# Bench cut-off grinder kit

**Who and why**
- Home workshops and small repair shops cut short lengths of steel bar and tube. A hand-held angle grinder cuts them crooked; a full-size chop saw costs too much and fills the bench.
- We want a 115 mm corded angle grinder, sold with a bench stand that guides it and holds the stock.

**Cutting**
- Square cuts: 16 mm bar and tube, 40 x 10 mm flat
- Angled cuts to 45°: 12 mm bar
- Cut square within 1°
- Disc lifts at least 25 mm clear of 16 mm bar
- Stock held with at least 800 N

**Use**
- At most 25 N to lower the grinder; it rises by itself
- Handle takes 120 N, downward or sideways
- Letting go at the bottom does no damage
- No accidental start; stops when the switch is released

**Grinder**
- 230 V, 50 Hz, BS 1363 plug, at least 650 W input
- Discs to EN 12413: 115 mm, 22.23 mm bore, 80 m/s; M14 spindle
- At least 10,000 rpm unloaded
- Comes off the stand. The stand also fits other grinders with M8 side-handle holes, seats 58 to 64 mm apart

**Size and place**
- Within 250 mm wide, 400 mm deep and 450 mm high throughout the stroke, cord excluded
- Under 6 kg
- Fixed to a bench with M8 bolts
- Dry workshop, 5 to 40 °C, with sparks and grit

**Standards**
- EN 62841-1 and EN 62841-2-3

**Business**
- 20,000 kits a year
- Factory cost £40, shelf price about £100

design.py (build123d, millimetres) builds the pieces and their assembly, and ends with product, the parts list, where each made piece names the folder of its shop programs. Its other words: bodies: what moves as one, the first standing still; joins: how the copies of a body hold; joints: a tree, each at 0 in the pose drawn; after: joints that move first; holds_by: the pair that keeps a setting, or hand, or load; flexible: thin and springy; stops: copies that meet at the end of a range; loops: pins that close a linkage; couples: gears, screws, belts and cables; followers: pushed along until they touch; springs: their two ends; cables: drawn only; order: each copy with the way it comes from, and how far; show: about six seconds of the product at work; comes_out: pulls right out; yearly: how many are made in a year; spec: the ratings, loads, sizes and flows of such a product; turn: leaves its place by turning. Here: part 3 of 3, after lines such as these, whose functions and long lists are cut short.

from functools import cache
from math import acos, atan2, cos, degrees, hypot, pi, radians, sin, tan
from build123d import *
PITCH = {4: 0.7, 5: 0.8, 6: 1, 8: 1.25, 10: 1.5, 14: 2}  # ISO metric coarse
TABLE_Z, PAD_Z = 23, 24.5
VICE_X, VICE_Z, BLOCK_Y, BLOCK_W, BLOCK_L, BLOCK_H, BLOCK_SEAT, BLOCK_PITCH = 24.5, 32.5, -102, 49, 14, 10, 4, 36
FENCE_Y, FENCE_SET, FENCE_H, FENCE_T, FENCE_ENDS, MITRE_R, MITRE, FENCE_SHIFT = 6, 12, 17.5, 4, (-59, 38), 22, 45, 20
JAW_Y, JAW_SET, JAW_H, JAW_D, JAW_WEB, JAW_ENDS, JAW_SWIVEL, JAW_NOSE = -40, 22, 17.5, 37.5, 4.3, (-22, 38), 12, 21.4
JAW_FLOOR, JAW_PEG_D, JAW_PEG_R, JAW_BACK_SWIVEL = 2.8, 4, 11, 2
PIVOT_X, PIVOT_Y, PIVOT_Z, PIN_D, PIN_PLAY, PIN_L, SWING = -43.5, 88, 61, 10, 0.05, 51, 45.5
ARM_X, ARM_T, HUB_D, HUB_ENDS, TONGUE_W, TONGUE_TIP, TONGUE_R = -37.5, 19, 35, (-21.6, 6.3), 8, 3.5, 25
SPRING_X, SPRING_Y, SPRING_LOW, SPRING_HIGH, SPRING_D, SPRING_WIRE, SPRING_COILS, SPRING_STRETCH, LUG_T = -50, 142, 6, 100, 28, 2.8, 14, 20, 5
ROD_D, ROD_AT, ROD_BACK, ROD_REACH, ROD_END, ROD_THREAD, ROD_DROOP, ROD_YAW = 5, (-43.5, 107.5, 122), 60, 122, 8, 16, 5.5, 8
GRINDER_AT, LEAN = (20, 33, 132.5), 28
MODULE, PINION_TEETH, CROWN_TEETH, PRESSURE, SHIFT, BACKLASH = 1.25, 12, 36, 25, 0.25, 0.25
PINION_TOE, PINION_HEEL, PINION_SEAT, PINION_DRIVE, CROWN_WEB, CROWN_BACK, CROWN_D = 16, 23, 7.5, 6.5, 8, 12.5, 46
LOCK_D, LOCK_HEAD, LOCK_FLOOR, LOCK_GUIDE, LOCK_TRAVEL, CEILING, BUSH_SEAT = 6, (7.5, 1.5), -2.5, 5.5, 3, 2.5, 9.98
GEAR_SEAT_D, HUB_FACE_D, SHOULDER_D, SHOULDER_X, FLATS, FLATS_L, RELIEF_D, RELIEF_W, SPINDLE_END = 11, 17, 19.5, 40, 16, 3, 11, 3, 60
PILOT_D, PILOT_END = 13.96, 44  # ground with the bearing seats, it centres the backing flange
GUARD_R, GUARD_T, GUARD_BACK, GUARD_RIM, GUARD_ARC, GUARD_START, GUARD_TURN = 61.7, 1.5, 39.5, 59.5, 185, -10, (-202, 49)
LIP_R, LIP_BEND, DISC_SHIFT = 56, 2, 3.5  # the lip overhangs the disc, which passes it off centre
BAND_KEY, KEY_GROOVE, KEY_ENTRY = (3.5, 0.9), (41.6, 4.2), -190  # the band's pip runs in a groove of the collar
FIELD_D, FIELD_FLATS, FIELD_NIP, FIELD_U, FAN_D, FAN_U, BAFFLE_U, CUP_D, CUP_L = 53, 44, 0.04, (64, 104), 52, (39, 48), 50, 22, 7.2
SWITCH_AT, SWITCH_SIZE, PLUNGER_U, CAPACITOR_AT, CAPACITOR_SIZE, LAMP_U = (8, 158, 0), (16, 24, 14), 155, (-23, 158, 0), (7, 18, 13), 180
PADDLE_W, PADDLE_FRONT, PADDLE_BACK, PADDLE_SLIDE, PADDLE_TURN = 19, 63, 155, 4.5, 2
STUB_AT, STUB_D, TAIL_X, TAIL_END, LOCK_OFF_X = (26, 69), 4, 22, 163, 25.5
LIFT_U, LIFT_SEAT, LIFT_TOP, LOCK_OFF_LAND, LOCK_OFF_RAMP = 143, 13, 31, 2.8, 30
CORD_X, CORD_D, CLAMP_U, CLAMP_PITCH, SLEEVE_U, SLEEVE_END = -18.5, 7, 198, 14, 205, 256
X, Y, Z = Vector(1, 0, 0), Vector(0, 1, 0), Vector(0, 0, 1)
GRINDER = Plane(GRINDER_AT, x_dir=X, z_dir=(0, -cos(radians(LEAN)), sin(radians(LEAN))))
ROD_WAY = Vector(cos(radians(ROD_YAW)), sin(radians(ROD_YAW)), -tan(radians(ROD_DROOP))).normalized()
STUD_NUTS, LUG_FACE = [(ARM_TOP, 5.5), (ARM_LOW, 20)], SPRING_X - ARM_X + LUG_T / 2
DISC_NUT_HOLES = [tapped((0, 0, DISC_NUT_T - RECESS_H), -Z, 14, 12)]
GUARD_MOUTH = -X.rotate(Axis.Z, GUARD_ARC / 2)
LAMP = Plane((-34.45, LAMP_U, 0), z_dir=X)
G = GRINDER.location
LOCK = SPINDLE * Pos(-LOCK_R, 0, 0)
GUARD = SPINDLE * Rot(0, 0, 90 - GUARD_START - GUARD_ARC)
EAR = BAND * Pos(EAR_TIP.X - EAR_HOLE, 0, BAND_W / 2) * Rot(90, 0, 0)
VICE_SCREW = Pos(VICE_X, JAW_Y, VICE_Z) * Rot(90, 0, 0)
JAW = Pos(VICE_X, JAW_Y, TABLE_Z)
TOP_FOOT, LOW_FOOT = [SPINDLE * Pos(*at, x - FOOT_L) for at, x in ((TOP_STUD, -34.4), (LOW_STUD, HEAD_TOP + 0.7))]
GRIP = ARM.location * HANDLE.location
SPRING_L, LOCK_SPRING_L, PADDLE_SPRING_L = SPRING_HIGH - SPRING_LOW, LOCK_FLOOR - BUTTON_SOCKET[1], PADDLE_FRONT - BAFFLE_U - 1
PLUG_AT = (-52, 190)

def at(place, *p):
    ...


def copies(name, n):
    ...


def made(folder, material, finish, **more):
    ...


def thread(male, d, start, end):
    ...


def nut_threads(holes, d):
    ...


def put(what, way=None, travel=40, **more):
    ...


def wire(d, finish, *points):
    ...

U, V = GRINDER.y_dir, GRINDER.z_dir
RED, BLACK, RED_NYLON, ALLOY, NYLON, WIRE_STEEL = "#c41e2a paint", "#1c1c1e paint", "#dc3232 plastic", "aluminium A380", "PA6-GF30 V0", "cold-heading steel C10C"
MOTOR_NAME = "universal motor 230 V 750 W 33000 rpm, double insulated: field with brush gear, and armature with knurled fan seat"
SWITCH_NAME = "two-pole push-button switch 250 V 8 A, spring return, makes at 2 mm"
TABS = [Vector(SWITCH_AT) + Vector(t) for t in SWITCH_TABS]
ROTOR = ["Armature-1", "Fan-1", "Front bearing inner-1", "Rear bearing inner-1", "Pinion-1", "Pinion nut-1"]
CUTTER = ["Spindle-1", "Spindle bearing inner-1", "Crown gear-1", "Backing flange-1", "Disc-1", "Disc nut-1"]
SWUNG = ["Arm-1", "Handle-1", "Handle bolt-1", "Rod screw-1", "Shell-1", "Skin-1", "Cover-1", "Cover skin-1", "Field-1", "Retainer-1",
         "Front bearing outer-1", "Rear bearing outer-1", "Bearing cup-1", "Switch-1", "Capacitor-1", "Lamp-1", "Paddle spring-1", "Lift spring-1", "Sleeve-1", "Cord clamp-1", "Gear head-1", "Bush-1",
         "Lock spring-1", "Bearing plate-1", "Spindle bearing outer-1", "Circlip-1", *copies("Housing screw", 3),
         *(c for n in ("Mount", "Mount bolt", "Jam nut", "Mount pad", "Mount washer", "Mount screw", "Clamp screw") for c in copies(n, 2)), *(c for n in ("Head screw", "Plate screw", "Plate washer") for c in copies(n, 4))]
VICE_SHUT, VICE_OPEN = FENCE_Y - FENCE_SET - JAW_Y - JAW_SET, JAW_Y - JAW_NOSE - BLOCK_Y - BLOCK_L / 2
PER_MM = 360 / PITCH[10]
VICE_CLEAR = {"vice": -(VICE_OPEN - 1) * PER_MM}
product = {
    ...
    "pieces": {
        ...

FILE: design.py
        "Spindle": made("spindle", "steel C45", "blackened steel", threads=[thread(True, 14, (0, 0, PILOT_END + RELIEF_W), (0, 0, SPINDLE_END))]),
        "Backing flange": made("backing_flange", "sintered steel", "blackened steel"),
        "Disc nut": made("disc_nut", "sintered steel", "blackened steel", threads=nut_threads(DISC_NUT_HOLES, 14)),
        "Guard": made("guard", "steel DC01", BLACK),
        "Guard band": made("guard_band", "structural steel S355", BLACK),
        # The jaw, rod and mount screws, the handle bolt and both studs go in with thread locker
        **{name: {"bought": size, "finish": "zinc steel"} for name, size in {
            "Base screw": "ISO4762 M5x12", "Cap washer": "ISO7089 M5", "Cap bolt": "ISO4017 M5x16", "Fence washer": "ISO7089 M6", "Fence screw": "ISO4762 M6x20",
            "Jaw screw": "ISO7380 M4x5", "Handle bolt": "ISO4017 M8x35", "Mount bolt": "ISO4017 M8x25", "Jam nut": "ISO4032 M8", "Mount screw": "ISO4762 M8x25",
            "Shield nut": "ISO4032 M5", "Rod screw": "ISO4762 M5x10", "Housing screw": "TAPPING 3.9x19", "Clamp screw": "TAPPING 2.9x9.5", "Pinion nut": "ISO7040 M5",
            "Band nut": "ISO10511 M4"}.items()},
        **{f"{name} bearing {ring}": {"bought": f"BEARING {size}", "finish": "steel", "material": "bearing steel 100Cr6"}
           for name, size in (("Front", "608 2RZ"), ("Rear", "607 2RZ"), ("Spindle", "6001 2RS")) for ring in ("inner", "outer")},

        # The DIN 137 washers are waved, and are drawn pressed flat
        **{name: {"bought": size, "finish": "blackened steel"} for name, size in {
            "Head screw": "TAPPING 3.9x19", "Plate screw": "ISO7045 M4x12", "Plate washer": "DIN137 M4", "Band screw": "ISO7045 M4x12", "Pivot washer": "ISO7089 M10"}.items()},
        "Wave washer": {"bought": "curved spring washer 10.5 x 20 x 0.5, 2.2 high when free, 90 N at 1.45", "finish": "blackened steel", "material": "spring steel", "grams": 1, "flexible": True},
        "Mount washer": {"bought": "heavy washer DIN 7349 8.4 x 21 x 4", "finish": "zinc steel", "material": "steel", "grams": 9},
        "Field": {"bought": MOTOR_NAME, "finish": "steel", "material": "steel", "grams": 450},

        "Armature": {"bought": MOTOR_NAME, "finish": "copper", "material": "steel", "grams": 370, "threads": [thread(True, 5, (0, 0, PINION_TOE - 7), (0, 0, PINION_TOE + 1.5))]},
        "Switch": {"bought": SWITCH_NAME, "finish": "black plastic", "material": "PA6", "grams": 10},
        "Plunger": {"bought": SWITCH_NAME, "finish": "white plastic", "material": "PA6", "grams": 1},
        "Capacitor": {"bought": "suppression capacitor X2 0.22 uF 275 V", "finish": "yellow plastic", "material": "PP", "grams": 3},
        "Lamp": {"bought": "LED indicator 230 V with resistor, 5 mm", "finish": "red plastic", "material": "PC", "grams": 1},
        "Plug": {"bought": "BS 1363 plug with 13 A fuse, moulded on a 1.8 m two-core cord", "finish": "black plastic", "material": "PVC", "grams": 50},
        "Bush": {"bought": "drawn-cup needle bearing HK0608, 6 x 10 x 8", "finish": "steel", "material": "bearing steel 100Cr6", "grams": 2},  # drawn without its needles
        "Circlip": {"bought": "circlip DIN 472 28 x 1.2", "finish": "blackened steel", "material": "spring steel", "grams": 2, "flexible": True},
        "Disc": {"bought": "bonded abrasive disc 115 x 4 x 22.23, 80 m/s", "finish": "#77736f plastic", "material": "bonded abrasive", "grams": 95},
    },
    # The mounts slide in the arm's slots to suit other grinders; this one's bolts fix them, so they are part of the arm
    "bodies": {"frame": ["Base-1"], "arm": SWUNG, "rotor": ROTOR, "cutter": CUTTER, "paddle": ["Paddle-1"], "plunger": ["Plunger-1"], "lock": ["Lock pin-1", "Lock button-1"],
               "screw": ["Vice screw-1", "Knob-1"], "boss": ["Jaw boss-1", "Jaw screw-1"], "jaw": ["Jaw-1"],
               "fence bolts": [*copies("Fence screw", 2), *copies("Fence washer", 2), "Nut plate-1"], "fence": ["Fence-1"],
               "guard": ["Guard-1", "Guard band-1", "Band screw-1", "Band nut-1"], "shield": ["Shield rod-1", "Shield-1", *copies("Shield nut", 2)],
               "top stud": ["Top stud-1", "Foot-1"], "low stud": ["Low stud-1", "Foot-2"]},
    "joins": [
        *([a, b, "overmould"] for a, b in (("Skin-1", "Shell-1"), ("Cover skin-1", "Cover-1"), ("Knob-1", "Vice screw-1"), ("Handle-1", "Handle bolt-1"))),
        # Fan and lock button sit on knurls, which are drawn plain
        *([a, b, "press"] for a, b in (
            ("Buffer-1", "Pivot bracket-1"), ("Foot-1", "Top stud-1"), ("Foot-2", "Low stud-1"), ("Fan-1", "Armature-1"), ("Front bearing inner-1", "Armature-1"), ("Rear bearing inner-1", "Armature-1"),
            ("Bearing cup-1", "Rear bearing outer-1"), ("Bush-1", "Gear head-1"), ("Lock button-1", "Lock pin-1"), ("Spindle bearing inner-1", "Spindle-1"), ("Crown gear-1", "Spindle-1"))),
        ["Circlip-1", "Bearing plate-1", "snap"], ["Guard-1", "Guard band-1", "weld"],  # MIG, before both are coated
    ],
    "joints": [
        {"name": "swing", "type": "hinge", "on": "frame", "moves": "arm", "at": (PIVOT_X, PIVOT_Y, PIVOT_Z), "axis": X, "range": [0, SWING]},
        {"name": "motor", "type": "hinge", "on": "arm", "moves": "rotor", "at": GRINDER_AT, "axis": U},
        {"name": "disc", "type": "hinge", "on": "arm", "moves": "cutter", "at": GRINDER_AT, "axis": X},
        # The paddle can't be squeezed until it is pushed forward, and it has no lock-on: one spring lifts it, the other slides it back
        {"name": "paddle", "type": "turn-slide", "on": "arm", "moves": "paddle", "at": at(G, *STUB_AT), "axis": -U, "about": V,
         "range": {"slide": [0, PADDLE_SLIDE], "turn": [0, PADDLE_TURN]}, "after": {"paddle.slide": PADDLE_SLIDE}},
        {"name": "switch", "type": "slide", "on": "arm", "moves": "plunger", "at": at(G, TAIL_X, PLUNGER_U), "axis": -X, "range": [0, 3.2]},
        # The pin goes home only where one of the gear's three pockets faces it
        {"name": "lock", "type": "slide", "on": "arm", "moves": "lock", "at": at(LOCK, 0, 0, 0), "axis": X, "range": [0, LOCK_TRAVEL]},
        {"name": "vice", "type": "screw", "on": "frame", "moves": "screw", "at": at(VICE_SCREW, 0, 0, 0), "axis": Y, "pitch": PITCH[10],
         "range": [-VICE_OPEN * PER_MM, VICE_SHUT * PER_MM], "after": {"swivel": -JAW_SWIVEL}},
        {"name": "jaw", "type": "slide", "on": "frame", "moves": "boss", "at": at(VICE_SCREW, 0, 0, 0), "axis": Y, "range": [-VICE_OPEN, VICE_SHUT]},
        {"name": "swivel", "type": "hinge", "on": "boss", "moves": "jaw", "at": at(JAW, 0, 0, JAW_FLOOR), "axis": Z, "range": [-JAW_BACK_SWIVEL - JAW_SWIVEL, MITRE - JAW_SWIVEL], "after": VICE_CLEAR},
        {"name": "fence", "type": "slide", "on": "frame", "moves": "fence bolts", "at": (VICE_X, FENCE_Y, TABLE_Z), "axis": Y, "range": [-FENCE_SHIFT, FENCE_SHIFT],
         "after": VICE_CLEAR, "holds_by": ["Nut plate-1", "Base-1"]},
        # For a full mitre the jaw is drawn right back, and the fence is brought up to the stock
        {"name": "mitre", "type": "hinge", "on": "fence bolts", "moves": "fence", "at": (VICE_X, FENCE_Y, TABLE_Z), "axis": Z, "range": [0, MITRE],
         "after": VICE_CLEAR, "holds_by": ["Fence washer-2", "Fence-1"]},
        {"name": "guard", "type": "hinge", "on": "arm", "moves": "guard", "at": GRINDER_AT, "axis": X, "range": GUARD_TURN, "holds_by": ["Guard band-1", "Bearing plate-1"]},
        {"name": "shield", "type": "turn-slide", "on": "arm", "moves": "shield", "at": ROD_AT, "axis": ROD_WAY, "range": {"slide": [0, ROD_BACK + 7], "turn": [-90, 0]},
         "after": {"shield.slide": 20}, "comes_out": True, "holds_by": ["Rod screw-1", "Shield rod-1"]},
        *({"name": name, "type": "screw", "on": "arm", "moves": name, "at": at(foot, 0, 0, 0), "axis": X, "pitch": PITCH[10], "range": [(ARM_X + end - foot.position.X) * PER_MM, 0]}
          for name, foot, (_, end) in zip(("top stud", "low stud"), (TOP_FOOT, LOW_FOOT), STUD_NUTS)),
    ],
    "stops": [{"joint": "swing", "at": a, "between": ["Arm-1", stop]} for a, stop in ((0, "Buffer-1"), (SWING, "Pivot bracket-1"))],
    "loops": [{"between": ["boss", "screw"], "at": at(VICE_SCREW, 0, 0, 0), "axis": Y}],
    # The gears run in grease, which is not drawn
    "couples": [{"follows": "disc", "drive": "motor", "ratio": -PINION_TEETH / CROWN_TEETH, "between": ["Crown gear-1", "Pinion-1"]}],
    "followers": [{"joint": "switch", "between": ["Plunger-1", "Paddle-1"], "toward": -1}],
    "springs": [
        {"copy": "Return spring-1", "from": ["frame", (SPRING_X, SPRING_Y, SPRING_LOW)], "to": ["arm", (SPRING_X, SPRING_Y, SPRING_HIGH)]},
        {"copy": "Paddle spring-1", "from": ["arm", at(G, LOCK_OFF_X, BAFFLE_U + 1)], "to": ["paddle", at(G, LOCK_OFF_X, PADDLE_FRONT)]},
        {"copy": "Lift spring-1", "from": ["arm", at(G, LIFT_SEAT, LIFT_U)], "to": ["paddle", at(G, LIFT_TOP, LIFT_U)]},
        {"copy": "Lock spring-1", "from": ["arm", at(LOCK, 0, 0, LOCK_FLOOR)], "to": ["lock", at(LOCK, 0, 0, LOCK_FLOOR - LOCK_SPRING_L)]},
    ],
    "cables": [
        {"d": CORD_D, "finish": "black rubber", "through": [
            ["arm", at(G, CORD_X, CLAMP_U - 5), U], ["arm", at(G, CORD_X, SLEEVE_END - 1), U], ["arm", at(G, CORD_X, SLEEVE_END - 2, -25), -V - U * 0.6],
            ["frame", (5, 235, 170), -Z], ["frame", (PLUG_AT[0], 255, 90), -Z], ["frame", (PLUG_AT[0], PLUG_AT[1] + 24, 9), -Y]]},
        *(wire(2, colour, ((CORD_X, CLAMP_U - 5, v / 2), -Y), (tab, X - Y)) for colour, v, tab in (("brown plastic", -3, TABS[2]), ("blue plastic", 3, TABS[3]))),
        *(wire(2, "black plastic", (tab, -X - Y), ((-16.5, 138, v / 2), -Y), ((-14, 122, v), -Y), ((-15, FIELD_U[1] + 10.5, v), -Y)) for v, tab in ((-11, TABS[0]), (11, TABS[1]))),
        *(wire(1, "yellow plastic", (tab, -X), (Vector(CAPACITOR_AT) + (CAPACITOR_SIZE[0] / 2, -6, tab.Z), -X)) for tab in TABS[:2]),
        *(wire(1, "red plastic", (tab, Y - X), (at(LAMP.location, 0, 0, 10), -X)) for tab in TABS[2:]),
    ],
    "spec": {"volts": 230, "watts": 750, "grams": 5000, "mates": [["Spindle-1", "M14"]],
             "work": [{"drive": "vice", "by": "hand", "out": "jaw", "travel": VICE_SHUT + VICE_OPEN, "newtons": 1000}],
             "loads": [{"on": "Fence-1", "newtons": 1000, "way": Y, "at": (VICE_X, FENCE_Y - FENCE_SET, VICE_Z)}, {"joint": "disc", "newton_metres": 1.9},
                       {"joint": "swing", "newtons": 150}, {"on": "Handle-1", "newtons": 150, "way": X}]},
    # Skins, knob and handle are moulded on, not pushed on. Wires are connected before the cover goes on, and the plug comes on its cord
    "order": [
        put("Base-1"), put("Pivot bracket-1", Z), put("Buffer-1", Z), put(copies("Base screw", 2), Z),
        put("Fence-1", Z), put(copies("Fence washer", 2), Z), put("Nut plate-1", -Z, 20), put(copies("Fence screw", 2), Z),
        put("Nut block-1", Z), put(["Base screw-3", "Base screw-4"], Z), put("Jaw-1", Z), put("Jaw boss-1", Z),
        {"group": "vice screw", "steps": [put("Vice screw-1"), put("Knob-1", -Y)]}, put("@vice screw", -Y, 90), put("Jaw screw-1", Z),
        {"group": "motor", "steps": [
            put(["Field-1", "Armature-1"]), put("Fan-1", -U), put("Retainer-1", -U), put(["Front bearing inner-1", "Front bearing outer-1"], -U), put("Pinion-1", -U), put("Pinion nut-1", -U),
            put(["Rear bearing inner-1", "Rear bearing outer-1"], U), put("Bearing cup-1", U)]},
        {"group": "cover", "steps": [put("Cover-1"), put("Cover skin-1", -V)]},
        {"group": "head", "steps": [put("Gear head-1"), put("Bush-1", X), put("Lock pin-1", X), put("Lock spring-1", -X), put("Lock button-1", -X)]},
        {"group": "spindle", "steps": [put("Bearing plate-1"), put(["Spindle bearing inner-1", "Spindle bearing outer-1"], -X), put("Circlip-1", -X), put("Spindle-1", X, 50), put("Crown gear-1", -X)]},
        {"group": "guard", "steps": [put("Guard-1"), put("Guard band-1", -X)]},
        {"group": "grinder", "steps": [
            put("Shell-1"), put("Skin-1", V), put("@motor", -V, 70), put(["Switch-1", "Plunger-1"], -V), put(["Capacitor-1", "Lamp-1", "Sleeve-1"], -V),
            {"group": "paddle", "steps": [put("Paddle-1"), put("Paddle spring-1", -U), put("Lift spring-1", -X)]}, put("@paddle", -V),
            put("Cord clamp-1", -V), put(copies("Clamp screw", 2), -V), put("@cover", -V), put(copies("Housing screw", 3), -V, 60),
            put("@head", -U), put(copies("Head screw", 4), -U, 80), put("@spindle", X), put(copies("Plate washer", 4), X), put(copies("Plate screw", 4), X),
            put("@guard", X, turn={"at": GRINDER_AT, "axis": X, "angle": KEY_ENTRY}), put("Band screw-1", Plane(EAR).z_dir, 20), put("Band nut-1", -Plane(EAR).z_dir, 10),
            put("Backing flange-1", X), put("Disc-1", path=[tuple(X * 1.5), tuple(Vector(at(GUARD, *GUARD_MOUTH * DISC_SHIFT)) - GRINDER.origin), tuple(X * 40)]), put("Disc nut-1", X),
            *(step for k, way in ((1, V), (2, -V)) for step in (
                {"group": f"mount {k}", "steps": [put(f"Mount-{k}"), put(f"Mount bolt-{k}", way), put(f"Jam nut-{k}", -way)]}, put(f"@mount {k}", way)))]},
        {"group": "arm", "steps": [put("Arm-1"), put("Pivot pin-1", X, 60), put("Pivot washer-1", X), put("Wave washer-1", X)]}, put("@arm", Z), put(copies("Pivot cap", 2), Z, 20),
        put(copies("Cap washer", 4), Z, 10), put(copies("Cap bolt", 4), Z, 20), put("Return spring-1", Y),
        {"group": "handle", "steps": [put("Handle bolt-1"), put("Handle-1", Plane(GRIP).z_dir)]}, put("@handle", Plane(GRIP).z_dir),
        put(["Top stud-1", "Low stud-1"], X, 90), put(copies("Foot", 2), X), put(copies("Mount pad", 2), X), put("@grinder", X, 100),
        put(copies("Mount washer", 2), -X), put(copies("Mount screw", 2), -X),
        {"group": "shield", "steps": [put("Shield rod-1"), put("Shield nut-1", ROD_WAY), put("Shield-1", ROD_WAY), put("Shield nut-2", ROD_WAY)]},
        put("@shield", ROD_WAY, 200), put("Rod screw-1", Y), put("Plug-1", Z),
    ],
    "show": [
        {"light": True, "seconds": 0.3},
        {"move": {"paddle.slide": PADDLE_SLIDE}, "seconds": 0.3}, {"move": {"paddle.turn": PADDLE_TURN}, "seconds": 0.3},
        {"move": {"motor": -3240, "swing": SWING}, "seconds": 2.2, "steady": True}, {"move": {"motor": -6480, "swing": 0}, "seconds": 1.5, "steady": True},
        {"move": {"paddle.turn": 0}, "seconds": 0.2}, {"move": {"paddle.slide": 0}, "seconds": 0.2}, {"move": {"vice": -24 * PER_MM}, "seconds": 1.5},
    ],
}
